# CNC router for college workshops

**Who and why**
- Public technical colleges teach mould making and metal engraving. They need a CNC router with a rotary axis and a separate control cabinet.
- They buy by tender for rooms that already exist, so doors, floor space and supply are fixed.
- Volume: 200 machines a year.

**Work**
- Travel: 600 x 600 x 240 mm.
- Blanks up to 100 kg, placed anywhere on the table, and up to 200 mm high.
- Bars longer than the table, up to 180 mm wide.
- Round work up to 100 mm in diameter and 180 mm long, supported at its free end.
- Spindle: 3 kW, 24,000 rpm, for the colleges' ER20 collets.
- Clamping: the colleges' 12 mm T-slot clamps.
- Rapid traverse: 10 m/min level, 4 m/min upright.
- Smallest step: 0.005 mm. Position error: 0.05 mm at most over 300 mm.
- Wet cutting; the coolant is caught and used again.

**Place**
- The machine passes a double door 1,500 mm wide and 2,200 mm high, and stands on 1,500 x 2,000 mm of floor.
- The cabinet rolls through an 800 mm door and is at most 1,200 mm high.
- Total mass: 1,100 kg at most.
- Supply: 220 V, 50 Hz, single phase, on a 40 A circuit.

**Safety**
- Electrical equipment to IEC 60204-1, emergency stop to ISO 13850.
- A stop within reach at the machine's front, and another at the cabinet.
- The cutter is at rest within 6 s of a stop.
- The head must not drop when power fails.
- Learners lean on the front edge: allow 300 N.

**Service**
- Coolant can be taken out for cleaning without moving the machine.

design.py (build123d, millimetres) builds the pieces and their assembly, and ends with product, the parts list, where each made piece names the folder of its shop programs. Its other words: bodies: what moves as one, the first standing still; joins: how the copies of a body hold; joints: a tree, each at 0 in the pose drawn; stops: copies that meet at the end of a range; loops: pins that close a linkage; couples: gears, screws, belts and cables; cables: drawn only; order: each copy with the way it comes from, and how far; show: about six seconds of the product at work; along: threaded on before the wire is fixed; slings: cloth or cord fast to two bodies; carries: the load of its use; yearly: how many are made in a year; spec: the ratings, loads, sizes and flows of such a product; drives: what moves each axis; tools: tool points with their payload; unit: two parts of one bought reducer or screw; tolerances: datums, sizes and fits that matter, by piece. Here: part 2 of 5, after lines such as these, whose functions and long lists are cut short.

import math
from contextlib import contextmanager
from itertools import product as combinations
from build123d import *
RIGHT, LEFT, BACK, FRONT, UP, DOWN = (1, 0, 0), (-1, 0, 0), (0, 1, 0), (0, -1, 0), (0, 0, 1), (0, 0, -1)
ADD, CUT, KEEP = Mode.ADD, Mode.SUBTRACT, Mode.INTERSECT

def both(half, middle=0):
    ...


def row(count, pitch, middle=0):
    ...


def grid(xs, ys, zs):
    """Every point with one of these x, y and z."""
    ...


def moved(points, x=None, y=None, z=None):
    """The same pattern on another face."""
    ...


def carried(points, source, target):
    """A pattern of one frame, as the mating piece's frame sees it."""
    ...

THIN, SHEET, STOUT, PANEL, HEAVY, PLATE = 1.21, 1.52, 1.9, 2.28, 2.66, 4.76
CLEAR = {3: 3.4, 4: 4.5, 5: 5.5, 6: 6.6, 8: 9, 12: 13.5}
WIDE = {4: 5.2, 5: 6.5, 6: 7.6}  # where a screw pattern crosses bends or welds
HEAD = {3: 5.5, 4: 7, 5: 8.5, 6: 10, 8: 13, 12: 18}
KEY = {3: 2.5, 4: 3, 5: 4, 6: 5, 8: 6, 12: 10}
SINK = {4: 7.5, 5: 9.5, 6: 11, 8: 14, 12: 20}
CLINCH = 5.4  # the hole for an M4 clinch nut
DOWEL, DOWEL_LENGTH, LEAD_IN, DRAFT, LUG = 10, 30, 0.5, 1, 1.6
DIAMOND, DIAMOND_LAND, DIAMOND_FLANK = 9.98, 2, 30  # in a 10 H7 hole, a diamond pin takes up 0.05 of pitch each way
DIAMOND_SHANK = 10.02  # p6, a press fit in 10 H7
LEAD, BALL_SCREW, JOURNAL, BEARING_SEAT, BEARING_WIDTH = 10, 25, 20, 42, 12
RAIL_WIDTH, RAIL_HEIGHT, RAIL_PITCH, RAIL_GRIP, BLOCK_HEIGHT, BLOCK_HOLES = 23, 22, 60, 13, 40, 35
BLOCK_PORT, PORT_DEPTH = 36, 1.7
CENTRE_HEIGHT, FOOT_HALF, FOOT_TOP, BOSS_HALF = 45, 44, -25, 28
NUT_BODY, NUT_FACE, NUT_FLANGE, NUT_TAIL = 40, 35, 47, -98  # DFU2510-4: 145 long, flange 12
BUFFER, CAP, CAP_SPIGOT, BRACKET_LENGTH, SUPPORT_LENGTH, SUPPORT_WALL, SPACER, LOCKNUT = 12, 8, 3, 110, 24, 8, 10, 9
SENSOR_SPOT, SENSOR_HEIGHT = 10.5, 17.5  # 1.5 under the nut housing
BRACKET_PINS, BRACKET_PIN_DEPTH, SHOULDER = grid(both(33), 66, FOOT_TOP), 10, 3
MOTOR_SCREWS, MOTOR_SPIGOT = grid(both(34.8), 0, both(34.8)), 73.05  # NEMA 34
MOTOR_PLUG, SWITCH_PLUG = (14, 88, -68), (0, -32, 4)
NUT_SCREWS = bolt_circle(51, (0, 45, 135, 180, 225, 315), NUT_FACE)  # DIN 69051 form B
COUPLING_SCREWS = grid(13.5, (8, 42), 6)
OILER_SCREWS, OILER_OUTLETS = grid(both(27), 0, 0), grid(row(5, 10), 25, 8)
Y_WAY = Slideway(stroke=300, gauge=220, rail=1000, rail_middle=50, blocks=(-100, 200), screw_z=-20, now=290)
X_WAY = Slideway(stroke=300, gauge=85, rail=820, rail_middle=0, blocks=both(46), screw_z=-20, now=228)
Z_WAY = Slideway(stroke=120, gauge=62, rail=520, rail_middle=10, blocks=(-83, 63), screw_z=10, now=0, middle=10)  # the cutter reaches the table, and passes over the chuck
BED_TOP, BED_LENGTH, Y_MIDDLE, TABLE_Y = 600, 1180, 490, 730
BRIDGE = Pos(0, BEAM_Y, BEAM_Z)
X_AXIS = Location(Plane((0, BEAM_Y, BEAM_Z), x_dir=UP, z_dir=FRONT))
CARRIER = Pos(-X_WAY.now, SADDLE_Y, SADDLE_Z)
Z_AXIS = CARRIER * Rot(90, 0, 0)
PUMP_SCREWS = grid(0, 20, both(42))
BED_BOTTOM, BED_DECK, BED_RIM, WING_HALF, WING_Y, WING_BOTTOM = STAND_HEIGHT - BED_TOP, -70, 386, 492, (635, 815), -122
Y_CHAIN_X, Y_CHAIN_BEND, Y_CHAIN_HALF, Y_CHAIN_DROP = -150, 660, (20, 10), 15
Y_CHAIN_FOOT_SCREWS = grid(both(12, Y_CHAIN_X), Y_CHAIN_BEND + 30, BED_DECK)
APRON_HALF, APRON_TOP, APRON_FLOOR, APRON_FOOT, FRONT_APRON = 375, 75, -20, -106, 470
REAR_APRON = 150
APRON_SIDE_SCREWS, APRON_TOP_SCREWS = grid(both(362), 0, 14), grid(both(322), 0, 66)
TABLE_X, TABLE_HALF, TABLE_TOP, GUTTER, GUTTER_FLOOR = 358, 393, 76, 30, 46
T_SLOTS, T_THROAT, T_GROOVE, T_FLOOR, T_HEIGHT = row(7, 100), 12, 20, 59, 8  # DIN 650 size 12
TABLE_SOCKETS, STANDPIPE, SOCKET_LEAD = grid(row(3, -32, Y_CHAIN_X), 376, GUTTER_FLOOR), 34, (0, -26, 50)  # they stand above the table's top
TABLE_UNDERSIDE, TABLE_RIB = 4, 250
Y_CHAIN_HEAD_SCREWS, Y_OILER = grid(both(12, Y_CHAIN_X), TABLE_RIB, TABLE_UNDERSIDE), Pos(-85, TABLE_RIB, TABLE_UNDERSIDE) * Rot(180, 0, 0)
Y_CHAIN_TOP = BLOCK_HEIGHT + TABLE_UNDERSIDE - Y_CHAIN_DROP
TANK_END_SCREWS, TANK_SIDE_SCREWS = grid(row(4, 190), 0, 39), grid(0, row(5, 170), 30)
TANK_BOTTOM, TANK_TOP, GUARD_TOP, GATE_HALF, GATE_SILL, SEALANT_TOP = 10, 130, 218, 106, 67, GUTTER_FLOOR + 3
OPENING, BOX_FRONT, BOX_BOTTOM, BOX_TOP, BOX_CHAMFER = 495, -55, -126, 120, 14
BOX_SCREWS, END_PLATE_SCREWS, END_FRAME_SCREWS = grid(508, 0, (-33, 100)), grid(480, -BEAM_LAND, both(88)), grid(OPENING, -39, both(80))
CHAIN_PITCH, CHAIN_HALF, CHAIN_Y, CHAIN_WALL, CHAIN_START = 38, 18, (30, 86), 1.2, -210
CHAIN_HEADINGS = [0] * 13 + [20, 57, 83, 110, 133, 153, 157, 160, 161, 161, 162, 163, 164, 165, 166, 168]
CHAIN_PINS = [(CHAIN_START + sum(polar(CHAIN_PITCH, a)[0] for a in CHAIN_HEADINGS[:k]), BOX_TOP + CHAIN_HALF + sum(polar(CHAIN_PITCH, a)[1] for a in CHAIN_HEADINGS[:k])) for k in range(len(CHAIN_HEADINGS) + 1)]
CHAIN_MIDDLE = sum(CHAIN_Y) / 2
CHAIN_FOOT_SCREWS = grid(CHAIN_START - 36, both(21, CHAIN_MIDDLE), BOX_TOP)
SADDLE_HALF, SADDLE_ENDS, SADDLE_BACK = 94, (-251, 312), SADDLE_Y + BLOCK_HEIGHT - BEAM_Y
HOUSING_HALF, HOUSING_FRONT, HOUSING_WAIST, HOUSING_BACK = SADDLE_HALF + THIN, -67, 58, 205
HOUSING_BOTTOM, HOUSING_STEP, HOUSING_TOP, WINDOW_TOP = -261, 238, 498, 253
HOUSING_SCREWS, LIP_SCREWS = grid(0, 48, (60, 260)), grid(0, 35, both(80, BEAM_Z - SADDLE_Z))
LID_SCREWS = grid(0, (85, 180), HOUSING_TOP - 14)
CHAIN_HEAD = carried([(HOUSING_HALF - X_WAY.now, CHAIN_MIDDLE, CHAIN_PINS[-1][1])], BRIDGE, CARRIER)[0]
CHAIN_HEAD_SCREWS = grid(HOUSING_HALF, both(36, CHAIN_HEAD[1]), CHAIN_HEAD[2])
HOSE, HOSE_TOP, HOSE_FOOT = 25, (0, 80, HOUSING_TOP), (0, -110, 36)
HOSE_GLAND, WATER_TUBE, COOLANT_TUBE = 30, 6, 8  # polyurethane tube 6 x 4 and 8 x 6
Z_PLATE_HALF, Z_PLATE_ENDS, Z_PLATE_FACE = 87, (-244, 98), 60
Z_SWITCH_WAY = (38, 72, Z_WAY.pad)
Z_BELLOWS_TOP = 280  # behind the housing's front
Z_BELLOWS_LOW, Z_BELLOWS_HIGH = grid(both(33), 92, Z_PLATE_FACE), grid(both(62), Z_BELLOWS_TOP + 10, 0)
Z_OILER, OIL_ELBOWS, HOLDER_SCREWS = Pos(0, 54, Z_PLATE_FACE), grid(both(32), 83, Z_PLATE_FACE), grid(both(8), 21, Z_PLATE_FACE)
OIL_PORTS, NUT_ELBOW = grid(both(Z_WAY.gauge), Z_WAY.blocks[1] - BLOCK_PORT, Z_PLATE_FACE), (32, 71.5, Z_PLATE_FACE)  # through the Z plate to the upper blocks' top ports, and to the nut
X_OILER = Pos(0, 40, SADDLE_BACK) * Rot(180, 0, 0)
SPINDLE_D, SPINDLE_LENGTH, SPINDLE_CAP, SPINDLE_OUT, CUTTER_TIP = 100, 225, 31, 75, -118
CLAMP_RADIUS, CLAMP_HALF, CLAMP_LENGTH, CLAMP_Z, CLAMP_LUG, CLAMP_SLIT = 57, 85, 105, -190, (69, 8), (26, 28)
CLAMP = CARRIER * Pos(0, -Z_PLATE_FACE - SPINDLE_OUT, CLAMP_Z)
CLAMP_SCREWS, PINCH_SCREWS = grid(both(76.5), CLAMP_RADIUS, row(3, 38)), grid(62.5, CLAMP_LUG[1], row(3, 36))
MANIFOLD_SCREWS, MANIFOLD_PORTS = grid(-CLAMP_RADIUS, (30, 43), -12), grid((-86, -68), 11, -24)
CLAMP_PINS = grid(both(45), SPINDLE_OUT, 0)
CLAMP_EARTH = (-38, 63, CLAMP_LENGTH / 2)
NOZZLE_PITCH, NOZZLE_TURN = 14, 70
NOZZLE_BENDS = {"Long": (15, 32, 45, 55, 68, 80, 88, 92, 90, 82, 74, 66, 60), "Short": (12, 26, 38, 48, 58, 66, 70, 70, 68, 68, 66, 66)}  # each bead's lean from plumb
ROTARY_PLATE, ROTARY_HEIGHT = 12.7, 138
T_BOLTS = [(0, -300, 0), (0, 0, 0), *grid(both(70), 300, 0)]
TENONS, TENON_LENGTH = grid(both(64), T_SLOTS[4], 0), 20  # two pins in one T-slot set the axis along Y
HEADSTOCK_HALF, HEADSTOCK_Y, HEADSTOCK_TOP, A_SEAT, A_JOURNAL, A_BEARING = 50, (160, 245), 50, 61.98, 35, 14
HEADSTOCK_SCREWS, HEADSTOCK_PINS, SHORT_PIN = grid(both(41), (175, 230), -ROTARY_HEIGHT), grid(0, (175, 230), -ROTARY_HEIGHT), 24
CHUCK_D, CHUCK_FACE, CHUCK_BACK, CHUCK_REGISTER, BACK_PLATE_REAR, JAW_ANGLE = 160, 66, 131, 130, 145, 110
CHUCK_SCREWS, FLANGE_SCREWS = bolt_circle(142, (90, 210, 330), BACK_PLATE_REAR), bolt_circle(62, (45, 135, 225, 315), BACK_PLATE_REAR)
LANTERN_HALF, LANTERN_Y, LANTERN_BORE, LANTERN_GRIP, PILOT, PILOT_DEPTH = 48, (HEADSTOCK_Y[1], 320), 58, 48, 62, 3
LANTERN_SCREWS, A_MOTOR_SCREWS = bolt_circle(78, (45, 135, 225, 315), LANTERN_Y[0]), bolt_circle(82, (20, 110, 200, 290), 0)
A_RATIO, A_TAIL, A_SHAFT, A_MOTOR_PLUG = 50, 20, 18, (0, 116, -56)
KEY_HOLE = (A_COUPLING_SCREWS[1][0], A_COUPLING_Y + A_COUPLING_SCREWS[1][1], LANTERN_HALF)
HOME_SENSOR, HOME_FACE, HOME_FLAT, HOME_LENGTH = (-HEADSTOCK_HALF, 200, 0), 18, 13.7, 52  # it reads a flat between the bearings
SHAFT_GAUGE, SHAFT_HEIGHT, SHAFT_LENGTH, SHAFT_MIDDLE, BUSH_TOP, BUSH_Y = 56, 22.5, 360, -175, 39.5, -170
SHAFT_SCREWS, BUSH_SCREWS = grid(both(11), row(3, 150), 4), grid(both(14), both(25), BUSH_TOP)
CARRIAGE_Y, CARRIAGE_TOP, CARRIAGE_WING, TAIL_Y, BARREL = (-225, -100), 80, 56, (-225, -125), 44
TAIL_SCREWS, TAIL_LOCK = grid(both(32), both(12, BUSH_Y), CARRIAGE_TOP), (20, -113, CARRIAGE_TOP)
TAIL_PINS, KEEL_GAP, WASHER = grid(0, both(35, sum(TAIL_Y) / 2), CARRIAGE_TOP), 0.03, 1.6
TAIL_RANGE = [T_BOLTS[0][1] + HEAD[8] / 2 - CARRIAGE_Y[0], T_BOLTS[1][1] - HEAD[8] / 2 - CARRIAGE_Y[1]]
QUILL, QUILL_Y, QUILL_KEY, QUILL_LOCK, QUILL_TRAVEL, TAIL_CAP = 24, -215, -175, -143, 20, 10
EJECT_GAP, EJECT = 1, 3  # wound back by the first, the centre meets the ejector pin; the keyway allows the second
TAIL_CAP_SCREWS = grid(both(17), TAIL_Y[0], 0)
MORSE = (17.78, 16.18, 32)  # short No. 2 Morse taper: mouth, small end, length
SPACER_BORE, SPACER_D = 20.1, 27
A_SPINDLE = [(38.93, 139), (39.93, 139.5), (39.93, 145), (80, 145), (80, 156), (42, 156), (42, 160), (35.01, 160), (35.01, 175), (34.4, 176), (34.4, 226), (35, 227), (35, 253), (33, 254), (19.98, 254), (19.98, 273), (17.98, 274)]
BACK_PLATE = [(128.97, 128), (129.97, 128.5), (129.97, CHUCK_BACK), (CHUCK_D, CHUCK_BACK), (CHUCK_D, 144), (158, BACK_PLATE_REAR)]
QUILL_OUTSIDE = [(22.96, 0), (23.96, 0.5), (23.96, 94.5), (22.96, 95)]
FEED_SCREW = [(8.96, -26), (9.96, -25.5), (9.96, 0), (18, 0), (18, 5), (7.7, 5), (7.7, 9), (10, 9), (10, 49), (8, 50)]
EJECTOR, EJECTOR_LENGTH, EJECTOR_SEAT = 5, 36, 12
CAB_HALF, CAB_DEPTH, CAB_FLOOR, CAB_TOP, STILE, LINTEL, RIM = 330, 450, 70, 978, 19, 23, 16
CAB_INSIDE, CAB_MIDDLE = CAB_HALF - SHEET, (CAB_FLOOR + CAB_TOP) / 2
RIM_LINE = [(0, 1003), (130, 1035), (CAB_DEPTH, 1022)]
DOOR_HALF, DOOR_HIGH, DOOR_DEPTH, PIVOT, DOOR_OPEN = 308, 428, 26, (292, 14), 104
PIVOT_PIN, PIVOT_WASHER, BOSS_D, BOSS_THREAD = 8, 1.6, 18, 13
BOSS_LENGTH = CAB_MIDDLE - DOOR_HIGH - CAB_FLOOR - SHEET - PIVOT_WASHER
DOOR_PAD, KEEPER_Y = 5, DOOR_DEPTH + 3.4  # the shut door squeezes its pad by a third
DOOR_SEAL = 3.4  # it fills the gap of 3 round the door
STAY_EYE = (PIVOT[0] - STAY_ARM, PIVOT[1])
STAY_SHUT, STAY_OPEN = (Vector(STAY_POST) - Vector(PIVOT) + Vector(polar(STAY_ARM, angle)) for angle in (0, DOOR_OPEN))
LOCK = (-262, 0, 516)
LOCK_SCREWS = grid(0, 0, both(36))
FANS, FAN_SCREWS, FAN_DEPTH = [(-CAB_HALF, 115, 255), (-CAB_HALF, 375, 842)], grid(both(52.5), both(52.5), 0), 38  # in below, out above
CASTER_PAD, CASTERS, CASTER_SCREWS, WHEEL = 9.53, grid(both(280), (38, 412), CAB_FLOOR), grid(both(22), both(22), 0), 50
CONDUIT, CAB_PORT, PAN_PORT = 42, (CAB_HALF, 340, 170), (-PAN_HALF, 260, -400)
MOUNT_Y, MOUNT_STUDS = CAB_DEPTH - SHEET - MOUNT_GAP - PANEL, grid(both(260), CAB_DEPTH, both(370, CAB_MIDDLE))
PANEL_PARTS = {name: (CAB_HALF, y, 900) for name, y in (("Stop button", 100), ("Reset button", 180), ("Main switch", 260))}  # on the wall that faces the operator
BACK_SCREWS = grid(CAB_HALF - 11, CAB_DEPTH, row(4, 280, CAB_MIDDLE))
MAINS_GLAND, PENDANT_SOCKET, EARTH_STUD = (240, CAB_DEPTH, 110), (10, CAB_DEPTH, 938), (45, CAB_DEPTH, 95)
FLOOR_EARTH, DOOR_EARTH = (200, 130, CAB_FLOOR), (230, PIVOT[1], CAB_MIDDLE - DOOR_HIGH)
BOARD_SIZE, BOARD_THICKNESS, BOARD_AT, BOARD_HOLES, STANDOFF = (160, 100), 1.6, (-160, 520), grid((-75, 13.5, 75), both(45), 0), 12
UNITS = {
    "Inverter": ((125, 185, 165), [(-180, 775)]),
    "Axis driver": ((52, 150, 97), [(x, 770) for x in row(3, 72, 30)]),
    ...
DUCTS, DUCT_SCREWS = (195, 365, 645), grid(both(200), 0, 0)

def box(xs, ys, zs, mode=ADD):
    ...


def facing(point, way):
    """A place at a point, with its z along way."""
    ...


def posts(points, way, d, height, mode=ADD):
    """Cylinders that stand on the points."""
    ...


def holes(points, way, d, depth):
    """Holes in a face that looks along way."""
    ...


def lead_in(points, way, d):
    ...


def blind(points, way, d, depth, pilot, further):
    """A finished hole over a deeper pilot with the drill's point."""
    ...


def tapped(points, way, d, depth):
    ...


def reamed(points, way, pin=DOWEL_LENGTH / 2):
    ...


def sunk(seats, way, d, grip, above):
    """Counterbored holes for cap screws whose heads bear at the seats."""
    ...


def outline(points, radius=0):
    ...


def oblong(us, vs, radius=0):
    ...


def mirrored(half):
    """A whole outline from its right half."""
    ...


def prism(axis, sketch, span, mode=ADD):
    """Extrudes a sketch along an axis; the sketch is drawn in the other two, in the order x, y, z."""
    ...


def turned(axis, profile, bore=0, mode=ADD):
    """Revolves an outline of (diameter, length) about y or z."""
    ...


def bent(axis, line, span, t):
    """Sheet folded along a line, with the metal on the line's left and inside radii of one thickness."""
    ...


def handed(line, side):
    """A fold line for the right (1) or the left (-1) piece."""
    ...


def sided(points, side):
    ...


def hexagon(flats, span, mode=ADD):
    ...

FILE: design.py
def make_nut_housing(way):
    top = BLOCK_HEIGHT - way.screw_z
    with BuildPart() as housing:
        box(both(32), both(NUT_FACE), (-26, top))
        holes([(0, NUT_FACE, 0)], BACK, NUT_BODY, 2 * NUT_FACE)
        lead_in([(0, NUT_FACE, 0)], BACK, NUT_BODY)
        tapped(NUT_SCREWS, BACK, 6, 15)
        tapped(way.housing_screws(0, top), UP, 8, 15)
    return housing.part


def make_bearing_spacer():
    with BuildPart() as spacer:
        turned("y", [(SPACER_D, 0), (SPACER_D, SPACER)], SPACER_BORE)
    return spacer.part


# ---------------------------------------------------------------- head

def make_saddle():
    """A U section: the X blocks behind it, the Z rails on its two ribs, the Z drive between them. The rib at +x has a shoulder for the master rail."""
    with BuildPart() as saddle:
        box(both(SADDLE_HALF), SADDLE_ENDS, (SADDLE_BACK, 0))
        box((FOOT_HALF, Z_WAY.gauge - RAIL_WIDTH / 2), SADDLE_ENDS, (0, SHOULDER))
        box(both(FOOT_HALF + 3), SADDLE_ENDS, (Z_WAY.pad, SHOULDER), CUT)
        for side in both(1):
            prism("z", oblong((side * 76, side * 130), (-40, SADDLE_ENDS[1] + 50), 11), (Z_WAY.pad, 0), CUT)
            tapped(moved(carried(HOUSING_SCREWS + LIP_SCREWS, CARRIER, Z_AXIS), x=side * SADDLE_HALF), (side, 0, 0), 4, 9)
        tapped(Z_WAY.rail_screws, UP, 6, 14)
        holes(Z_WAY.foot_screws, UP, 8, 25)
        reamed(Z_WAY.pins, UP, BRACKET_PIN_DEPTH)
        tapped(Z_WAY.switch_screws, UP, 3, 6)
        holes([Z_SWITCH_WAY], UP, 9, 25)
        tapped(Z_BELLOWS_HIGH, UP, 4, 9)
        tapped(carried(OILER_SCREWS, X_OILER, Location()), DOWN, 4, 9)
        sunk(carried(X_WAY.block_screws(X_WAY.now, BLOCK_HEIGHT + 18), X_AXIS, Z_AXIS), UP, 6, 18, 45)
        sunk(carried(X_WAY.housing_screws(X_WAY.now, BLOCK_HEIGHT + 12), X_AXIS, Z_AXIS), UP, 8, 12, 15)
    return saddle.part


def make_z_plate():
    with BuildPart() as plate:
        prism("z", oblong(both(Z_PLATE_HALF), Z_PLATE_ENDS, 2), (BLOCK_HEIGHT, Z_PLATE_FACE))
        sunk(Z_WAY.block_screws(0, BLOCK_HEIGHT + 13), UP, 6, 13, 7)
        sunk(Z_WAY.housing_screws(0, BLOCK_HEIGHT + 12), UP, 8, 12, 8)
        holes(moved(carried(CLAMP_SCREWS, CLAMP, Z_AXIS), z=Z_PLATE_FACE), UP, 8, 20)
        tapped(Z_BELLOWS_LOW + carried(OILER_SCREWS, Z_OILER, Location()) + HOLDER_SCREWS, UP, 4, 9)
        holes([*OIL_ELBOWS, *OIL_PORTS, NUT_ELBOW], UP, 6, 20)
        reamed(carried(CLAMP_PINS, CLAMP, Z_AXIS), UP)
    return plate.part


def make_z_housing():
    with BuildPart() as housing:
        bent("z", mirrored([(-HOUSING_HALF, HOUSING_WAIST), (-HOUSING_HALF, HOUSING_FRONT)]), (HOUSING_BOTTOM, HOUSING_TOP), THIN)
        box(both(100), (43, 300), (-300, SADDLE_ENDS[0]), CUT)
        box(both(Z_PLATE_HALF), both(5, HOUSING_FRONT), (-300, WINDOW_TOP), CUT)
        holes(moved(HOUSING_SCREWS + LIP_SCREWS, x=100), RIGHT, WIDE[4], 200)
    return housing.part


def make_z_housing_hood():
    """Reaches back over the beam, and takes the chain's end."""
    with BuildPart() as hood:
        bent("z", mirrored([(HOUSING_HALF, HOUSING_WAIST), (HOUSING_HALF, HOUSING_BACK)]), (HOUSING_STEP, HOUSING_TOP), THIN)
        holes(CHAIN_HEAD_SCREWS, RIGHT, CLINCH, THIN)
        holes(moved(LID_SCREWS, x=100), RIGHT, WIDE[4], 200)
        prism("x", oblong(both(24, CHAIN_HEAD[1]), both(16.5, CHAIN_HEAD[2]), 5), (90, 100), CUT)
    return hood.part


def make_z_housing_lid():
    """Comes off to change the Z motor."""
    with BuildPart() as lid:
        bent("y", mirrored([(SADDLE_HALF, HOUSING_TOP - 25), (SADDLE_HALF, HOUSING_TOP)]), (HOUSING_FRONT + 2 * THIN, HOUSING_BACK - 2 * THIN), THIN)
        holes(moved(LID_SCREWS, x=100), RIGHT, CLINCH, 200)
        holes([HOSE_TOP], UP, HOSE_GLAND + 0.5, THIN)
    return lid.part


def clamp_section():
    """The extruded section of the spindle clamp."""
    lug_x, lug_y = CLAMP_LUG
    with BuildSketch() as section:
        Circle(CLAMP_RADIUS)
        add(outline([(CLAMP_RADIUS, 0), (CLAMP_RADIUS, lug_y), (lug_x, lug_y), (lug_x, CLAMP_RADIUS), (CLAMP_HALF, CLAMP_RADIUS), (CLAMP_HALF, SPINDLE_OUT), (-CLAMP_HALF, SPINDLE_OUT), (-CLAMP_HALF, CLAMP_RADIUS), (-CLAMP_RADIUS, CLAMP_RADIUS), (-CLAMP_RADIUS, 0)]))
        fillet(section.vertices().filter_by(lambda v: v.Y > 1), 0.4)
    return section.sketch


def make_spindle_clamp():
    with BuildPart() as clamp:
        prism("z", clamp_section(), both(CLAMP_LENGTH / 2))
        holes([(0, 0, CLAMP_LENGTH / 2)], UP, SPINDLE_D, CLAMP_LENGTH)
        lead_in([(0, 0, CLAMP_LENGTH / 2)], UP, SPINDLE_D)
        holes(CLAMP_SCREWS, FRONT, CLEAR[8], 18)
        holes(PINCH_SCREWS, FRONT, CLEAR[6], CLAMP_SLIT[0] - CLAMP_LUG[1])
        tapped(moved(PINCH_SCREWS, y=CLAMP_SLIT[1]), FRONT, 6, 17)
        tapped(MANIFOLD_SCREWS, LEFT, 4, 9)
        tapped([CLAMP_EARTH], UP, 6, 12)
        reamed(CLAMP_PINS, BACK)
        box((30, CLAMP_HALF), CLAMP_SLIT, both(CLAMP_LENGTH), CUT)
    return clamp.part


def make_hose_holder():
    with BuildPart() as holder:
        bent("x", [(-Z_PLATE_FACE, 6), (-Z_PLATE_FACE, HOSE_FOOT[2]), (HOSE_FOOT[1] - 22, HOSE_FOOT[2])], both(22), HEAVY)
        holes(carried(HOLDER_SCREWS, Z_AXIS, CARRIER), BACK, CLEAR[4], HEAVY)
        holes([HOSE_FOOT], UP, HOSE_GLAND + 0.5, HEAVY)
    return holder.part


# ---------------------------------------------------------------- rotary axis and tailstock

def make_rotary_base():
    with BuildPart() as base:
        prism("z", oblong(both(82), (-360, 330), 7), (-ROTARY_PLATE, 0))
        holes(T_BOLTS, UP, CLEAR[8], ROTARY_PLATE)
        holes([(x + at, y + SHAFT_MIDDLE, 0) for at in both(SHAFT_GAUGE) for x, y, _ in SHAFT_SCREWS], UP, 4, ROTARY_PLATE)
        sunk(moved(HEADSTOCK_SCREWS, z=-6), DOWN, 6, 6, 7)
        holes(moved(HEADSTOCK_PINS, z=0), UP, DOWEL, ROTARY_PLATE)
        holes(TENONS, UP, T_THROAT, ROTARY_PLATE)
        for width, top in ((10.2, 0), (16, -6.2)):  # T-slot for the tailstock's lock, DIN 650 size 10
            with BuildSketch(Plane.XY.offset(top)):
                with Locations((TAIL_LOCK[0], TAIL_LOCK[1] + sum(TAIL_RANGE) / 2)):
                    SlotCenterToCenter(TAIL_RANGE[1] - TAIL_RANGE[0] + 18, width, rotation=90)
            extrude(amount=-ROTARY_PLATE, mode=CUT)
    return base.part


def make_headstock():
    """Stands behind the chuck. The rear bearing seat is deeper, and centres the lantern too"""
    with BuildPart() as stock:
        box(both(HEADSTOCK_HALF), HEADSTOCK_Y, (-ROTARY_HEIGHT, HEADSTOCK_TOP))
        for y, way, depth in zip(HEADSTOCK_Y, (FRONT, BACK), (A_BEARING, A_BEARING + PILOT_DEPTH)):
            holes([(0, y, 0)], way, 54, 60)
            holes([(0, y, 0)], way, A_SEAT, depth)
            lead_in([(0, y, 0)], way, A_SEAT)
        tapped(HEADSTOCK_SCREWS, DOWN, 6, 16)
        reamed(HEADSTOCK_PINS, DOWN, SHORT_PIN / 2)
        tapped(LANTERN_SCREWS, BACK, 6, 14)
        holes([HOME_SENSOR], LEFT, 8, 30)  # M8 x 1
    return stock.part


def make_rotary_spindle():
    with BuildPart() as spindle:
        turned("y", A_SPINDLE)
        turned("y", [(0, A_SPINDLE[-1][1] - 2.5), (2.9, A_SPINDLE[-1][1])], mode=CUT)  # centre hole
        holes(FLANGE_SCREWS, FRONT, 6, 11)
        box(both(20), both(8, HOME_SENSOR[1]), (HOME_FLAT, 20), CUT)
    return spindle.part


def make_back_plate():
    """Carries a K11-160 chuck: register 130, three M8 on 142."""
    with BuildPart() as plate:
        turned("y", BACK_PLATE, 40)
        holes(CHUCK_SCREWS, BACK, CLEAR[8], 14)
        sunk(moved(FLANGE_SCREWS, y=BACK_PLATE_REAR - 10), FRONT, 6, 10, 8)
    return plate.part


def make_lantern():
    """Shuts the coupling in, and holds the geared motor in line with the rotary spindle"""
    front, rear = LANTERN_Y
    with BuildPart() as lantern:
        box(both(LANTERN_HALF), LANTERN_Y, both(LANTERN_HALF))
        posts([(0, front, 0)], FRONT, A_SEAT - 0.04, PILOT_DEPTH - 0.5)
        holes([(0, rear, 0)], BACK, LANTERN_BORE, rear - front + PILOT_DEPTH)
        holes([(0, rear, 0)], BACK, PILOT, PILOT_DEPTH + 1)
        lead_in([(0, rear, 0)], BACK, PILOT)
        sunk(moved(LANTERN_SCREWS, y=front + LANTERN_GRIP), BACK, 6, LANTERN_GRIP, 30)
        tapped(moved(A_MOTOR_SCREWS, y=rear), BACK, 5, 17)
        holes([KEY_HOLE], UP, SINK[6], 36)
    return lantern.part


def make_tail_carriage():
    """Its keel runs between the shafts, and stops at the heads of two T-bolts.
    The keel is fitted to clear the base by the bushings' play, so that the lock screw draws it solidly down."""
    with BuildPart() as carriage:
        prism("y", outline(mirrored([(34, KEEL_GAP), (34, BUSH_TOP), (76, BUSH_TOP), (76, CARRIAGE_WING), (56, CARRIAGE_WING), (56, CARRIAGE_TOP)])), CARRIAGE_Y)
        sunk([(x + at, y + BUSH_Y, CARRIAGE_WING) for at in both(SHAFT_GAUGE) for x, y, _ in BUSH_SCREWS], UP, 5, 16.5, 24)
        tapped(TAIL_SCREWS, UP, 6, 13)
        reamed(TAIL_PINS, UP)
        holes([TAIL_LOCK], UP, CLEAR[8], CARRIAGE_TOP)
    return carriage.part


def make_tail_body():
    foot = CARRIAGE_TOP - ROTARY_HEIGHT
    with BuildPart() as body:
        with BuildSketch(mode=Mode.PRIVATE) as section:
            Circle(BARREL / 2)
            add(outline(mirrored([(43, foot), (43, foot + 19), (14, foot + 19), (14, 0)])))
            fillet(section.vertices().filter_by(lambda v: abs(abs(v.X) - 14) < 0.1), 8)
        prism("y", section.sketch, TAIL_Y)
        holes([(0, TAIL_Y[1], 0)], BACK, QUILL, 100)
        lead_in([(0, TAIL_Y[1], 0)], BACK, QUILL)
        holes(moved(TAIL_SCREWS, z=foot), DOWN, CLEAR[6], 19)
        reamed(moved(TAIL_PINS, z=foot), DOWN)
        holes(grid(0, (QUILL_KEY, QUILL_LOCK), BARREL / 2), UP, 5, 12)
        tapped(TAIL_CAP_SCREWS, FRONT, 4, 9)
    return body.part


def make_quill():
    mouth, small, taper = MORSE
    end = QUILL_OUTSIDE[-1][1]
    with BuildPart() as quill:
        turned("y", QUILL_OUTSIDE, 10)
        turned("y", [(10, 27), (15, 28.5), (15, end - taper), (small, end - taper), (mouth, end)], mode=CUT)
        with BuildSketch(Plane.XY.offset(9.5)):
            with Locations((0, QUILL_KEY - QUILL_Y - (QUILL_TRAVEL - EJECT) / 2)):
                SlotCenterToCenter(QUILL_TRAVEL + EJECT, 5.1, rotation=90)
        extrude(amount=5, mode=CUT)
    return quill.part


def make_feed_screw():
    """M10 left-hand, so that the wheel feeds clockwise. A pin in its end pushes the centre out when the quill is wound right back."""
    with BuildPart() as screw:
        turned("y", FEED_SCREW)
        blind([(0, FEED_SCREW[-1][1], 0)], BACK, EJECTOR - 0.02, EJECTOR_SEAT, EJECTOR - 0.2, 0.6)
        box(both(5), (-30, -11), (4, 6), CUT)  # flat for the handwheel's set screw
    return screw.part


def make_tail_cap():
    with BuildPart() as cap:
        turned("y", [(BARREL, -TAIL_CAP), (BARREL, 0)], 10)
        sunk(moved(TAIL_CAP_SCREWS, y=-5), FRONT, 4, 5, 5)
    return cap.part


def make_handwheel():
    with BuildPart() as wheel:
        posts([(0, 0, 0)], UP, 20, 8)
        posts([(0, 0, 8)], UP, 57, 8)
        with BuildSketch(Plane.XY.offset(8)) as windows:
            Circle(22.5)
            Circle(10.5, mode=CUT)
            with PolarLocations(15, 3, 90):
                Rectangle(30, 6, mode=CUT)
            fillet(windows.vertices(), 2.6)
        extrude(amount=8, mode=CUT)
        holes([(0, 0, 16)], UP, 10, 16)
        holes([(0, 10, 4)], BACK, 4, 7)
    return wheel.part


# ---------------------------------------------------------------- cabinet

def make_cabinet_side(side):
    """A side wall with the door's stile and a rear flange; the left one takes the fans, the right one the switches."""
    with BuildPart() as wall:
        bent("z", handed([(CAB_HALF - STILE, 0), (CAB_HALF, 0), (CAB_HALF, CAB_DEPTH - SHEET), (CAB_HALF - STILE, CAB_DEPTH - SHEET)], side), (CAB_FLOOR, 1100), SHEET)
        front, peak, rear = RIM_LINE
        prism("x", outline([(-1, 0), (-1, front[1]), (5, front[1]), peak, (rear[0] - 6, rear[1]), (rear[0], rear[1]), (rear[0], 0)]), both(400), KEEP)
        holes(sided(BACK_SCREWS, side), BACK, CLINCH, 2 * SHEET)
        if side < 0:
            holes(FANS, LEFT, 114, SHEET)
            holes([p for fan in FANS for p in carried(FAN_SCREWS, facing(fan, LEFT), Location())], LEFT, CLEAR[4], SHEET)
        else:
            holes([CAB_PORT], RIGHT, 48.5, SHEET)
            holes(list(PANEL_PARTS.values()), RIGHT, 22.5, SHEET)  # IEC 60947-5-1, 22 mm
    return wall.part


def make_cabinet_deck(up):
    """The top (1) or the floor (-1), with the door's lintel or sill. Its outer face is z = 0."""
    with BuildPart() as deck:
        line = [(CAB_DEPTH - SHEET, -up * 14), (CAB_DEPTH - SHEET, 0), (0, 0), (0, -up * LINTEL)][::up]
        bent("x", line, both(CAB_HALF - STILE), SHEET)
        box(both(CAB_INSIDE), (4.5, CAB_DEPTH - 6), (0, -up * SHEET))
        if up < 0:
            holes(moved([FLOOR_EARTH], z=0), DOWN, 6, SHEET)
    return deck.part


def make_cabinet_back():
    top = RIM_LINE[-1][1]
    with BuildPart() as back:
        box(both(CAB_HALF - 2), (CAB_DEPTH - SHEET, CAB_DEPTH), (CAB_FLOOR, top - 5))
        bent("x", [(CAB_DEPTH, top - 30), (CAB_DEPTH, top), (CAB_DEPTH - RIM, top)], both(CAB_HALF - STILE - 1), SHEET)
        holes(BACK_SCREWS + sided(BACK_SCREWS, -1), BACK, WIDE[4], SHEET)
        holes(MOUNT_STUDS + [EARTH_STUD], BACK, 6, SHEET)
        holes([PENDANT_SOCKET], BACK, 30.5, SHEET)
        holes([MAINS_GLAND], BACK, 25.5, SHEET)
    return back.part


def rim_line(drop):
    front, peak, rear = RIM_LINE
    return [(rear[0] - 6, rear[1] - drop), (peak[0], peak[1] - drop), (5, front[1] - drop)]


def make_rim_cap():
    with BuildPart() as cap:
        bent("x", rim_line(0), both(RIM / 2), SHEET)
    return cap.part


def make_rim_liner():
    with BuildPart() as liner:
        prism("x", outline([*rim_line(0), (5, CAB_TOP), (CAB_DEPTH - 6, CAB_TOP)]), both(SHEET / 2))
    return liner.part


def make_caster_pad():
    with BuildPart() as pad:
        prism("z", oblong(both(40), both(34), 3), (-CASTER_PAD, 0))
        holes(CASTER_SCREWS, UP, 5, CASTER_PAD)
    return pad.part


def make_pivot_boss():
    """Welded to each deck; takes a shoulder screw that the door turns on, or that its stay slides on"""
    with BuildPart() as boss:
        turned("y", [(BOSS_D, 0), (BOSS_D, BOSS_LENGTH)])
        tapped([(0, BOSS_LENGTH, 0)], BACK, 6, BOSS_THREAD)
    return boss.part


def make_lock_keeper():
    """The door shuts against the pad on its front, and the lock's cam turns behind it"""
    with BuildPart() as keeper:
        bent("z", [(0, 22), (0, 0), (30, 0)], both(25), STOUT)
    return keeper.part


def make_door():
    with BuildPart() as door:
        bent("z", mirrored([(-DOOR_HALF, DOOR_DEPTH), (-DOOR_HALF, 0)]), both(DOOR_HIGH - 5), STOUT)
        bent("x", [(DOOR_DEPTH, DOOR_HIGH), (0, DOOR_HIGH), (0, -DOOR_HIGH), (DOOR_DEPTH, -DOOR_HIGH)], both(DOOR_HALF - 5), STOUT)
        holes([(*PIVOT, DOOR_HIGH)], UP, PIVOT_PIN + 0.4, 2 * DOOR_HIGH)
        holes(moved([DOOR_EARTH], z=-DOOR_HIGH), DOWN, 6, STOUT)
        holes([(*STAY_EYE, DOOR_HIGH)], UP, 6, STOUT)
        x, z = LOCK[0], LOCK[2] - CAB_MIDDLE
        prism("y", oblong(both(11, x), both(28, z), 3), (0, STOUT), CUT)
        holes([(x, 0, z + dz) for _, _, dz in LOCK_SCREWS], FRONT, CLEAR[4], STOUT)
    return door.part


def make_door_stay():
    """The end of its slot stops the door short of the stile"""
    near, far, slot = round(STAY_SHUT.length) - 3, round(STAY_OPEN.length - 0.15, 1), PIVOT_PIN + 0.4
    with BuildPart() as stay:
        with BuildSketch():
            with Locations((far / 2, 0)):
                SlotCenterToCenter(far, 20)
            with Locations(((near + far) / 2, 0)):
                SlotCenterToCenter(far - near, slot, mode=CUT)
            Circle(slot / 2, mode=CUT)
        extrude(amount=PLATE)
    return stay.part


def unit_screws(name):
    return grid(0, both(UNITS[name][0][1] / 2 + 7), 0)


PLATE_NUTS = [(x, y + dy, 0) for name, (_, places) in UNITS.items() for x, y in places for _, dy, _ in unit_screws(name)] + [p for y in DUCTS for p in moved(DUCT_SCREWS, y=y)]


def make_mounting_plate():
    """x runs across and y up, as in the cabinet; the units stand on z = 0"""
    with BuildPart() as plate:
        prism("z", oblong(both(275), both(385, CAB_MIDDLE), 5), (-PANEL, 0))
        holes([(x, z, 0) for x, _, z in MOUNT_STUDS], UP, 7, PANEL)
        holes(PLATE_NUTS, UP, CLINCH, PANEL)
        holes([(x + BOARD_AT[0], y + BOARD_AT[1], 0) for x, y, _ in BOARD_HOLES], UP, 4.2, PANEL)
    return plate.part


def make_interface_board():
    """Buffers step and direction, isolates the switches, watches the drives, and switches brake, pumps and inverter"""
    with BuildPart() as board:
        box(both(BOARD_SIZE[0] / 2), both(BOARD_SIZE[1] / 2), (0, BOARD_THICKNESS))
        holes(BOARD_HOLES, DOWN, 3.2, BOARD_THICKNESS)
    return board.part


# ---------------------------------------------------------------- standard parts

def make_cap_screw(d, length):
    with BuildPart() as screw:
        turned("z", [(d - 1, -length), (d, 0.5 - length), (d, 0), (HEAD[d], 0), (HEAD[d], d)])
        hexagon(KEY[d], (d / 2, d), CUT)
    return screw.part


def make_button_screw(d, length):
    head, key = {4: (7.6, 2.5), 5: (9.5, 3), 6: (10.5, 4)}[d]
    with BuildPart() as screw:
        turned("z", [(d - 1, -length), (d, 0.5 - length), (d, 0), (head, 0), (head, 0.1 * d), (0.8 * head, 0.36 * d), (0.5 * head, 0.55 * d)])
        hexagon(key, (0.2 * d, d), CUT)
    return screw.part


def make_set_screw(d, length):
    with BuildPart() as screw:
        turned("z", [(d - 1, -length), (d, 0.5 - length), (d, 0)])
        hexagon(d / 2, (-d / 2, 0), CUT)
    return screw.part


def make_nut(d, flats, height):
    with BuildPart() as nut:
        hexagon(flats, (0, height))
        holes([(0, 0, 0)], DOWN, d, height)
    return nut.part


def make_sleeve(d, bore, length):
    with BuildPart() as sleeve:
        turned("z", [(d, 0), (d, length)], bore)
    return sleeve.part


def make_shoulder_screw():
    with BuildPart() as screw:
        turned("z", [(5, -11), (6, -10.5), (6, 0), (PIVOT_PIN, 0), (PIVOT_PIN, 10), (13, 10), (13, 15.5)])
        hexagon(4, (12, 16), CUT)
    return screw.part


def make_clinch_nut():
    with BuildPart() as nut:
        turned("z", [(CLINCH, -0.9), (CLINCH, 0), (7.9, 0), (7.9, 2)], 4)
    return nut.part


def make_dowel(d, length):
    with BuildPart() as pin:
        turned("z", [(0.8 * d, 0), (d, 0.1 * d), (d, length - 0.1 * d), (0.8 * d, length)])
    return pin.part


def make_diamond_pin(length):
    """A dowel whose upper half is relieved to two lands. They lie along y, across the line to its round partner"""
    shank, waist = length // 2, (DIAMOND_LAND + DIAMOND * math.tan(math.radians(DIAMOND_FLANK))) / 2
    land = math.sqrt(DIAMOND ** 2 - DIAMOND_LAND ** 2) / 2
    with BuildPart() as pin:
        turned("z", [(DIAMOND_SHANK - 2, 0), (DIAMOND_SHANK, 1), (DIAMOND_SHANK, shank), (DIAMOND, shank), (DIAMOND, length - 1), (DIAMOND - 2, length)])
        for side in both(1):
            flank = [(DIAMOND_LAND / 2, land), (waist, 0), (DIAMOND_LAND / 2, -land), (DOWEL, -DOWEL), (DOWEL, DOWEL)]
            prism("z", outline(handed(flank, side)), (shank, length), CUT)
    return pin.part


def make_rivet():
    grip = 2 * STOUT
    with BuildPart() as rivet:
        turned("z", [(2.4, -grip - 1.7), (5.3, -grip), (3, -grip), (3, 0), (5.3, 0), (2.4, 1.7)])
    return rivet.part


def make_t_nut(slot, width, step):
    """DIN 508; z = 0 is the shoulder."""
    neck = (slot - 0.3) / 2
    with BuildPart() as nut:
        prism("x", outline(mirrored([(width / 2, -step), (width / 2, 0), (neck, 0), (neck, step)])), both(width / 2))
        holes([(0, 0, step)], UP, 8, 2 * step)
    return nut.part


def make_locknut(thread, nose, d, width):
    with BuildPart() as nut:
        turned("y", [(nose, 0), (d, 1.5), (d, width)], thread)
        for side in both(1):
            box(both(2), (0, width), both(2, side * d / 2), CUT)
            box(both(2, side * d / 2), (0, width), both(2), CUT)
    return nut.part


def make_earth_lug():
    with BuildPart() as lug:
        turned("z", [(12, 0), (12, LUG)], 6.4)
        box(both(2.5), (4, 16), (0, LUG))
        posts([(0, 12, 3)], BACK, 6, 10)
    return lug.part


def make_gland(thread, bore):
    with BuildPart() as gland:
        turned("z", [(thread, -8), (thread, 6), (thread + 5, 6), (thread + 5, 17), (thread, 22)])
        hexagon(thread + 5, (0, 4))
        holes([(0, 0, 22)], UP, bore, 30)
    return gland.part

def make_table_socket():
    """A standpipe with a keyed socket on it, and the angled plug of a lead."""
    _, y, z = SOCKET_LEAD
    with BuildPart() as socket:
        turned("z", [(16, -8), (16, STANDPIPE), (21, STANDPIPE), (21, STANDPIPE + 8), (17, STANDPIPE + 8), (17, z + 8)])
        hexagon(21, (0, 4))
        posts([SOCKET_LEAD], BACK, 13, -y)
    return socket.part


def make_pendant_socket():
    """A keyed socket with the plug of the pendant's lead in it."""
    with BuildPart() as socket:
        turned("z", [(30, -10), (30, 0), (38, 0), (38, 3), (30, 3), (30, 6), (36, 6), (36, 20), (26, 20), (26, 38), (14, 46)])
    return socket.part


def make_hose_tail():
    with BuildPart() as tail:
        turned("z", [(16, -10), (16, 0), (13, 0), (13, 20), (14, 20), (12, 28)])
        hexagon(22, (0, 6))
        holes([(0, 0, 28)], UP, 10, 38)
    return tail.part


def make_sealant():
    """Closes the seam between the table's gutter and the walls of the splash tank"""
    with BuildPart() as bead:
        box(both(TABLE_X), both(TABLE_HALF), (GUTTER_FLOOR, SEALANT_TOP))
        box(both(TABLE_X - 5), both(TABLE_HALF - 5), (GUTTER_FLOOR, SEALANT_TOP), CUT)
    return bead.part


def make_apron_seal():
    """Fills the groove between a tray's bend and the bed"""
    with BuildPart() as bead:
        box(both(APRON_HALF - STOUT), (-6, 0), (APRON_FLOOR - 0.5, APRON_FLOOR + STOUT + 0.5))
        prism("x", oblong((-20, 0), (APRON_FOOT, APRON_FLOOR + STOUT), 2 * STOUT), both(APRON_HALF), CUT)
    return bead.part


def make_deck_seal():
    """Closes the seam between the cabinet's top and back, and the slots behind the rims"""
    rear = CAB_DEPTH - SHEET
    with BuildPart() as bead:
        box(both(CAB_HALF - STILE), (CAB_DEPTH - 6, rear), (CAB_TOP, CAB_TOP + 4))
        for side in both(1):
            box((side * (CAB_HALF - STILE - 1), side * (CAB_INSIDE - 0.5)), (CAB_DEPTH - 6, rear - SHEET), (CAB_TOP, RIM_LINE[-1][1]))
    return bead.part


def make_door_seal():
    with BuildPart() as seal:
        box(both(DOOR_HALF + DOOR_SEAL), (0.5, 10), both(DOOR_HIGH + DOOR_SEAL))
        box(both(DOOR_HALF), (0, 10), both(DOOR_HIGH), CUT)
        holes([(*PIVOT, DOOR_HIGH + DOOR_SEAL)], UP, BOSS_D + 1, 2 * (DOOR_HIGH + DOOR_SEAL))
    return seal.part


def make_door_pad():
    with BuildPart() as pad:
        box((12, 30), (-DOOR_PAD, 0), both(25))
    return pad.part


def make_grommet(lip, hole, bore, t):
    with BuildPart() as grommet:
        turned("z", [(lip, -t - 2), (lip, -t), (hole, -t), (hole, 0), (lip, 0), (lip, 2)], bore)
    return grommet.part


# ---------------------------------------------------------------- bought units

def rail_section(play=0):
    half = RAIL_WIDTH / 2 + play
    return outline(mirrored([(half, 0), (half, 7), (half - 3.5, 10), (half - 3.5, 13), (half, 16), (half, 20), (half - 2, RAIL_HEIGHT + play)]))


def make_rail(way):
    with BuildPart() as rail:
        prism("y", rail_section(), both(way.rail / 2))
        sunk(grid(0, way.rail_holes, RAIL_GRIP), UP, 6, RAIL_GRIP, RAIL_HEIGHT)
    return rail.part


def make_guide_block():
    with BuildPart() as block:
        box(both(24), both(29), (5.5, BLOCK_HEIGHT))
        prism("y", oblong(both(23.5), (6, BLOCK_HEIGHT - 1), 2), both(42))
        prism("y", rail_section(0.05), both(50), CUT)
        holes(grid(both(BLOCK_HOLES / 2), both(BLOCK_HOLES / 2), BLOCK_HEIGHT), UP, 6, 9)
        holes([(0, -BLOCK_PORT, BLOCK_HEIGHT)], UP, 10, PORT_DEPTH)  # seat of the top oil port
    return block.part


def make_ball_screw(way):
    far, near = way.support - SUPPORT_WALL, way.bracket + CAP_SPIGOT
    end = far - BEARING_WIDTH - LOCKNUT - 2
    with BuildPart() as screw:
        turned("y", [(18, end), (JOURNAL, end + 1), (JOURNAL, far), (BALL_SCREW, far),
                     (BALL_SCREW, near), (JOURNAL, near), (JOURNAL, near + 44), (18, near + 45), (15, near + 45), (15, near + 68), (14, near + 68.5)])
    return screw.part


def make_ball_nut():
    """Two nuts and the preload shim between them."""
    body = NUT_BODY - 0.04
    with BuildPart() as nut:
        turned("y", [(body - 1, NUT_TAIL), (body, NUT_TAIL + 0.5), (body, -30), (38, -30), (38, -26), (body, -26), (body, NUT_FACE), (62, NUT_FACE), (62, NUT_FLANGE)], BALL_SCREW + 0.1)
        box(both(40), (NUT_TAIL, NUT_FLANGE), both(24), KEEP)
        holes(NUT_SCREWS, FRONT, CLEAR[6], NUT_FLANGE - NUT_FACE)
    return nut.part


def make_coupling():
    with BuildPart() as coupling:
        turned("y", [(40, 0), (40, 17), (37, 17), (37, 33), (40, 33), (40, 50)], 14)
        holes([(0, 0, 0)], FRONT, 15, 25)
        box((-9.3, 0), (25, 50), both(2.51), CUT)
        for ys in ((0, 17), (33, 50)):
            box((0, 25), ys, both(0.75), CUT)
        holes(COUPLING_SCREWS, UP, 5, 30)
        sunk(COUPLING_SCREWS, UP, 5, 6, 20)
    return coupling.part


def make_motor_case(length, brake=0):
    """An 86 mm stepper, with its brake if it has one, the encoder's cap, and one keyed socket with its plug."""
    stack = outline([(x * u, x * v) for x in (1, -1) for u, v in ((43, -28), (43, 28), (28, 28), (28, 43), (-28, 43), (-28, 28))], 2)
    with BuildPart() as case:
        prism("y", oblong(both(43), both(43), 4), (0, 10))
        prism("y", stack, (10, length))
        posts([MOTOR_PLUG], UP, 16, 26)
        posts(moved([MOTOR_PLUG], z=-56), UP, 22, 14)
        turned("y", [(73, -2), (73, length), (78, length), (78, length + brake + 2), (60, length + brake + 2), (60, length + brake + 20)])
        turned("y", [(14.1, -2), (14.1, 14), (53, 14), (53, length - 14), (14.1, length - 14), (14.1, length + 1)], mode=CUT)
        holes(MOTOR_SCREWS, FRONT, CLEAR[6], 10)
    return case.part


def make_motor_rotor(length):
    with BuildPart() as rotor:
        turned("y", [(13, -32), (14, -31.5), (14, 14.1), (52.5, 14.1), (52.5, length - 14.1), (14, length - 14.1), (14, length)])
        box((-9, 0), (-30, -5), both(2.5))  # key, DIN 6885 5 x 5
    return rotor.part


def make_limit_switch():
    with BuildPart() as switch:
        prism("z", oblong(both(9), both(18), 1), (0, 8))
        box(both(9), both(6.5, SENSOR_SPOT), (8, SENSOR_HEIGHT))
        posts([SWITCH_PLUG], BACK, 7, 15)
        holes(grid(both(5.5), 0, 8), UP, CLEAR[3], 8)
    return switch.part


def pleats(start, end, count, crest, root):
    """The outline of a strip of cloth in pleats between two ends."""
    step = (end - start) / (2 * count)
    cloth = math.copysign(0.6 * math.hypot(1, (root - crest) / step), root - crest)
    line = [(start + k * step, crest if k % 2 else root - cloth) for k in range(2 * count + 1)]
    return outline(line + [(u, v + cloth) for u, v in reversed(line)])


def make_x_bellows(side):
    """A pleated front and top between two end frames; a lip on the inner frame is screwed to the head."""
    inner, outer = side * HOUSING_HALF - X_WAY.now, side * OPENING
    with BuildPart() as bellows:
        prism("z", pleats(inner + side, outer - 4 * side, 40, -50, -28), (-111, 110))
        prism("y", pleats(inner + side, outer - 4 * side, 40, 113, 99), (-49.5, -5))
        for xs in ((inner, inner + 2 * side), (outer, outer - 5 * side)):
            prism("x", outline([(-51, -111), (-27, -111), (-27, 98), (-5, 98), (-5, 114), (-51, 114)]), xs)
        box((inner, inner + 2 * side), (-71, -50), both(90))
        holes(moved(carried(LIP_SCREWS, CARRIER, BRIDGE), x=inner), (-side, 0, 0), CLEAR[4], 2)
        holes(sided(END_FRAME_SCREWS, side), (side, 0, 0), 4, 5.5)
    return bellows.part


def make_z_bellows():
    low, high = Z_PLATE_ENDS[1], Z_BELLOWS_TOP
    with BuildPart() as bellows:
        prism("x", pleats(low + 1, high - 1, 18, Z_PLATE_FACE, 45), both(Z_PLATE_HALF + 2))
        for ys in ((low, low + 2), (high - 2, high)):
            box(both(Z_PLATE_HALF + 2), ys, (44, Z_PLATE_FACE + 2))
        box(both(38), (low - 10, low), (Z_PLATE_FACE, Z_PLATE_FACE + 2))
        for x, _, _ in Z_BELLOWS_HIGH:
            prism("x", outline([(high - 2, 0), (high + 17, 0), (high + 17, 2), (high, 2), (high, 44), (high - 2, 44)]), both(11, x))
        holes(Z_BELLOWS_LOW + Z_BELLOWS_HIGH, DOWN, CLEAR[4], 2)
    return bellows.part


WAY_COVERS = {"Front": (TABLE_Y - TABLE_HALF + FRONT_APRON - 2 * STOUT, 367), "Rear": (BED_LENGTH + REAR_APRON - TABLE_Y - TABLE_HALF - 2 * STOUT, 361)}  # length, half width


def make_way_cover(end):
    """Cloth bellows from an apron's panel to the table. Each fold has two gliders, which ride on the rails and runners,
    and a stainless scale, which still overlaps the next when the cover is drawn right out."""
    length, half = WAY_COVERS[end]
    top, count, scale, foil = APRON_TOP - 2, 14, 70, 0.4
    step, fold = (length - 2 - scale) / (count - 1), (length - 5) / count
    edges = [1 + k * step for k in range(count)] + [length - 1]
    scales = [(edges[k + run], top - foil * (1 - run)) for k in range(count) for run in (0, 1)]
    under = top - foil * (1 + math.ceil(scale / step))
    with BuildPart() as cover:
        prism("x", pleats(4, length - 1, count, top - 0.6, 30), both(half))
        prism("x", outline([(1, top - 1), *scales, (length - 1, under), (scale, under)]), both(half))
        with Locations(grid(both(Y_WAY.gauge), row(count - 1, fold, 4 + fold * count / 2), RAIL_HEIGHT + 5)):
            Box(18, 4, 10)
        prism("x", outline([(0, 28), (5, 28), (5, 33), (2, 33), (2, top + 1), (0, top + 1)]), both(half))
        box(both(half), (length - 2, length), (28, top + 11))
        holes(APRON_TOP_SCREWS, FRONT, CLEAR[4], 2)
        holes([(x, length, z + BLOCK_HEIGHT) for x, _, z in TANK_END_SCREWS], BACK, CLEAR[4], 2)
    return cover.part


def make_drag_chain():
    """Links with two cheeks, two crossbars and a pin's head at each joint, and the two end brackets."""
    (x0, z0), (x1, z1) = CHAIN_PINS[0], CHAIN_PINS[-1]
    flank = HOUSING_HALF - X_WAY.now
    links = [Pos(*pin) * Rot(0, 0, heading) * Pos(CHAIN_PITCH / 2, 0) for pin, heading in zip(CHAIN_PINS, CHAIN_HEADINGS)]
    with BuildSketch() as cheek:
        with Locations(links):
            Rectangle(CHAIN_PITCH - 8, 2 * CHAIN_HALF)
        with Locations(CHAIN_PINS):
            Circle(CHAIN_HALF - 0.5)
        add([oblong((flank, x1 - 4), both(CHAIN_HALF, z1)), oblong((x0 - 26, x0 - 4), both(CHAIN_HALF, z0))])
    with BuildSketch() as bars:
        with Locations([link * Pos(0, v) for link in links for v in both(CHAIN_HALF - CHAIN_WALL / 2)]):
            Rectangle(18, CHAIN_WALL)
        add(oblong((x0 - 44, x0 - 8), (BOX_TOP, BOX_TOP + CHAIN_WALL)))
    with BuildSketch() as studs:
        with Locations(CHAIN_PINS):
            Circle(5.5)
        with Locations(links):
            Rectangle(3, 2 * CHAIN_HALF - 2)
    with BuildPart() as chain:
        prism("y", bars.sketch, CHAIN_Y)
        for y, out in zip(CHAIN_Y, both(1)):
            prism("y", cheek.sketch, (y, y - out * CHAIN_WALL))
            prism("y", studs.sketch, (y, y + out))
        box((flank, flank + CHAIN_WALL), both(42, CHAIN_MIDDLE), both(CHAIN_HALF, z1))
        box(both(5, flank), both(24, CHAIN_MIDDLE), both(16.5, z1), CUT)
        holes(carried(CHAIN_HEAD_SCREWS, CARRIER, BRIDGE), LEFT, CLEAR[4], CHAIN_WALL)
        holes(CHAIN_FOOT_SCREWS, DOWN, CLEAR[4], CHAIN_WALL)
    return chain.part


def make_y_chain():
    """Rolls in the bed's middle trough, under the table."""
    radius, half = (Y_CHAIN_TOP - BED_DECK) / 2, Y_CHAIN_HALF[0]
    middle, foot, end = BED_DECK + radius, Y_CHAIN_FOOT_SCREWS[0][1], TABLE_Y + TABLE_RIB

    def band(inset):
        with BuildSketch(mode=Mode.PRIVATE) as loop:
            with Locations((Y_CHAIN_BEND + 300, middle)):
                SlotCenterToCenter(600, 2 * (radius - inset))
                SlotCenterToCenter(600, 2 * (radius - 2 * Y_CHAIN_HALF[1] + inset), mode=CUT)
        return loop.sketch

    with BuildPart() as chain:
        prism("x", band(0), both(half, Y_CHAIN_X))
        prism("x", band(CHAIN_WALL), both(half - CHAIN_WALL, Y_CHAIN_X), CUT)
        for y, face, wall in ((foot, BED_DECK, CHAIN_WALL), (end, Y_CHAIN_TOP, -CHAIN_WALL)):
            box(both(half, Y_CHAIN_X), (y + 10, 1400), (face, middle), CUT)
            box(both(half, Y_CHAIN_X), (y - 10, y + 10), (face + wall, middle), CUT)
        holes(Y_CHAIN_FOOT_SCREWS, DOWN, CLEAR[4], CHAIN_WALL)
        holes(moved(Y_CHAIN_HEAD_SCREWS, y=end, z=Y_CHAIN_TOP), UP, CLEAR[4], CHAIN_WALL)
    return chain.part


def make_spindle_body():
    with BuildPart() as body:
        turned("z", [(71, -50), (75, -48), (75, 0), (SPINDLE_D - 2, 0), (SPINDLE_D - 0.02, 1), (SPINDLE_D - 0.02, SPINDLE_LENGTH)], 30.1)
        turned("z", [(53, 40), (53, 180)], mode=CUT)
        for side in both(1):
            with Locations(Pos(side * 29, 0, -48) * Rot(0, side * 12, 0)):
                Cylinder(6, 18, align=(Align.CENTER, Align.CENTER, Align.MAX))
                Cone(2.5, 5.9, 34, align=(Align.CENTER, Align.CENTER, Align.MAX))
    return body.part


def make_spindle_cap():
    """The rear cap, with the power socket and two push-in water fittings."""
    top = SPINDLE_LENGTH + SPINDLE_CAP
    with BuildPart() as cap:
        turned("z", [(SPINDLE_D - 0.02, SPINDLE_LENGTH), (SPINDLE_D - 0.02, top - 2), (SPINDLE_D - 4, top), (26, top), (26, top + 18), (20, top + 22), (16, top + 40)])
        posts(grid(both(36), 0, top), UP, 14, 12)
        posts(grid(both(36), 0, top), UP, 10, 22)
        holes(grid(both(36), 0, top + 22), UP, WATER_TUBE, 14)
    return cap.part


def make_spindle_shaft():
    with BuildPart() as shaft:
        turned("z", [(25, -80), (25, -63), (30, -63), (30, 40.1), (52.4, 40.1), (52.4, 179.9), (30, 179.9), (30, 220)])
        turned("z", [(20, -80), (13, -55), (13, -45)], mode=CUT)  # ER20 seat
    return shaft.part


def make_collet():
    with BuildPart() as collet:
        turned("z", [(17, -86), (20.8, -83), (20, -80), (13, -55)], 5.98)
        box(both(0.3), both(12), (-87, -60), CUT)
        box(both(12), both(0.3), (-81, -54), CUT)
    return collet.part


def make_collet_nut():
    with BuildPart() as nut:
        turned("z", [(34, -79), (34, -68)])
        hexagon(30, (-88, -79))
        turned("z", [(13, -88), (13, -86), (25, -86), (25, -68)], mode=CUT)
    return nut.part


def make_cutter():
    """A 6 mm engraving cutter"""
    with BuildPart() as cutter:
        turned("z", [(0.4, CUTTER_TIP), (6, CUTTER_TIP + 10), (6, CUTTER_TIP + 60)])
        box((0, 4), both(4), (CUTTER_TIP, CUTTER_TIP + 14), CUT)
    return cutter.part


def make_manifold():
    with BuildPart() as manifold:
        prism("z", oblong((-95, -CLAMP_RADIUS), (2, 20), 2), (-24, -2))
        box((-CLAMP_RADIUS - 5, -CLAMP_RADIUS), (10, 49), (-24, -2))
        posts([(-84, 11, -2)], UP, 13, 14)
        holes(MANIFOLD_SCREWS, RIGHT, CLEAR[4], 5)
        holes(MANIFOLD_PORTS, DOWN, 9.73, 9)  # G 1/8
        holes([(-84, 11, 12)], UP, 5.8, 27)
        holes([(-84, 11, 12)], UP, COOLANT_TUBE, 12)
        holes([(-88, 11, -14)], LEFT, 6, 22)
    return manifold.part


def make_coolant_valve():
    with BuildPart() as valve:
        turned("z", [(11, -30), (15, -27), (15, 0), (9.73, 0), (9.73, 7)], 6)
        box(both(2), (-19, -7), (-25, -3))
    return valve.part


def nozzle_beads(which):
    """The place of each bead of a jointed hose, and last of its tip."""
    places, at = [], Vector(0, 0, -33)
    for lean in (*NOZZLE_BENDS[which], NOZZLE_BENDS[which][-1]):
        places.append(Pos(at) * Rot(0, 180 + lean, 0))
        at = (places[-1] * Pos(0, 0, NOZZLE_PITCH)).position
    return places


def make_jointed_hose(which):
    with BuildPart() as bead:
        turned("z", [(12, -1), (16, 2), (15, 5), (9, 11), (9, NOZZLE_PITCH + 1)], 6)
    with BuildPart() as hose:
        turned("z", [(10, -36), (10, -30)], 6.4)
        with Locations(nozzle_beads(which)[:-1]):
            add(bead.part)
    return hose.part


def make_nozzle_tip():
    with BuildPart() as tip:
        turned("z", [(13, 1), (14, 5), (6, 28)], 3)
    return tip.part


def make_oil_distributor():
    with BuildPart() as block:
        prism("z", oblong(both(33), (-16, 11), 2), (0, 14))
        posts(OILER_OUTLETS, FRONT, 8, 14)
        holes(OILER_SCREWS, DOWN, CLEAR[4], 14)
    return block.part


def make_oil_elbow():
    with BuildPart() as elbow:
        turned("z", [(6, -6), (6, 0), (8, 0), (8, 13)])
        posts([(0, 0, 8)], RIGHT, 6, 6.5)
    return elbow.part


def make_oil_pump():
    with BuildPart() as pump:
        box((-3, 0), (-70, 40), both(50))
        prism("y", oblong((-60, -3), both(34), 6), (-28, 40))
        prism("y", oblong((-74, -3), both(38), 6), (-35, -28))
        posts([(-62, -28, 22)], BACK, 18, 12)
        holes(PUMP_SCREWS, RIGHT, CLEAR[5], 3)
    return pump.part


def make_oil_reservoir():
    with BuildPart() as pot:
        prism("y", oblong((-70, -14), both(34), 8), (-115, -35))
        prism("y", oblong((-68, -16), both(32), 6), (-113, -35), CUT)
    return pot.part


def make_tool_setter():
    with BuildPart() as setter:
        prism("z", oblong((-45, 22), both(22), 8), (0, 12))
        turned("z", [(36, 12), (36, 38), (20, 40), (20, 48)])
        holes([(-33, 0, 12)], UP, CLEAR[8], 12)
    return setter.part


def make_chuck():
    """A bought K11-160 scroll chuck."""
    with BuildPart() as jaw:
        prism("z", outline([(8, 70), (8, 36), (32, 36), (32, 46), (54, 46), (54, 56), (78, 56), (78, 70)]), both(10))
        chamfer(jaw.edges().filter_by(Axis.Y).group_by(Axis.X)[0], 7)
    with BuildPart() as chuck:
        turned("y", [(CHUCK_D - 4, CHUCK_FACE), (CHUCK_D, CHUCK_FACE + 2), (CHUCK_D, CHUCK_BACK)], 40)
        holes([(0, CHUCK_BACK, 0)], BACK, CHUCK_REGISTER, 5)
        holes(moved(CHUCK_SCREWS, y=CHUCK_BACK), BACK, 8, 15)
        for angle in row(3, 120, JAW_ANGLE):
            add(Rot(0, -angle, 0) * jaw.part)
            with Locations(Rot(0, 30 - angle, 0) * Pos(0, 102, CHUCK_D / 2)):
                Cylinder(11, 5, mode=CUT)
                Box(10, 10, 28, mode=CUT)
    return chuck.part


def make_a_motor_case():
    """A strain wave gearhead, a 57 mm stepper behind it, and the encoder's cap with the socket."""
    with BuildPart() as case:
        turned("y", [(PILOT - 1, -PILOT_DEPTH), (PILOT - 0.04, LEAD_IN - PILOT_DEPTH), (PILOT - 0.04, 0), (93, 0), (93, 10), (70, 10), (70, 50)])
        prism("y", oblong(both(28.2), both(28.2), 4), (50, 128))
        posts([A_MOTOR_PLUG], UP, 18, 30)
        turned("y", [(A_SHAFT + 0.1, -PILOT_DEPTH), (A_SHAFT + 0.1, 14), (52, 14), (52, 44), (6.45, 44), (6.45, 58), (31, 58), (31, 98)], mode=CUT)
        holes(A_MOTOR_SCREWS, FRONT, CLEAR[5], 10)
    return case.part


def make_a_motor_rotor():
    """The rotor with the wave generator on its shaft."""
    with BuildPart() as rotor:
        turned("y", [(49.8, 34), (49.8, 43.9), (6.35, 43.9), (6.35, 58.1), (30.6, 58.1), (30.6, 97.9)])
    return rotor.part


def make_a_output():
    """The flexspline with the output shaft."""
    with BuildPart() as output:
        turned("y", [(A_SHAFT - 1, -26), (A_SHAFT, -25.5), (A_SHAFT, 14.1), (51.6, 14.1), (51.6, 43.9)])
        holes([(0, 44, 0)], BACK, 50, 24)
    return output.part
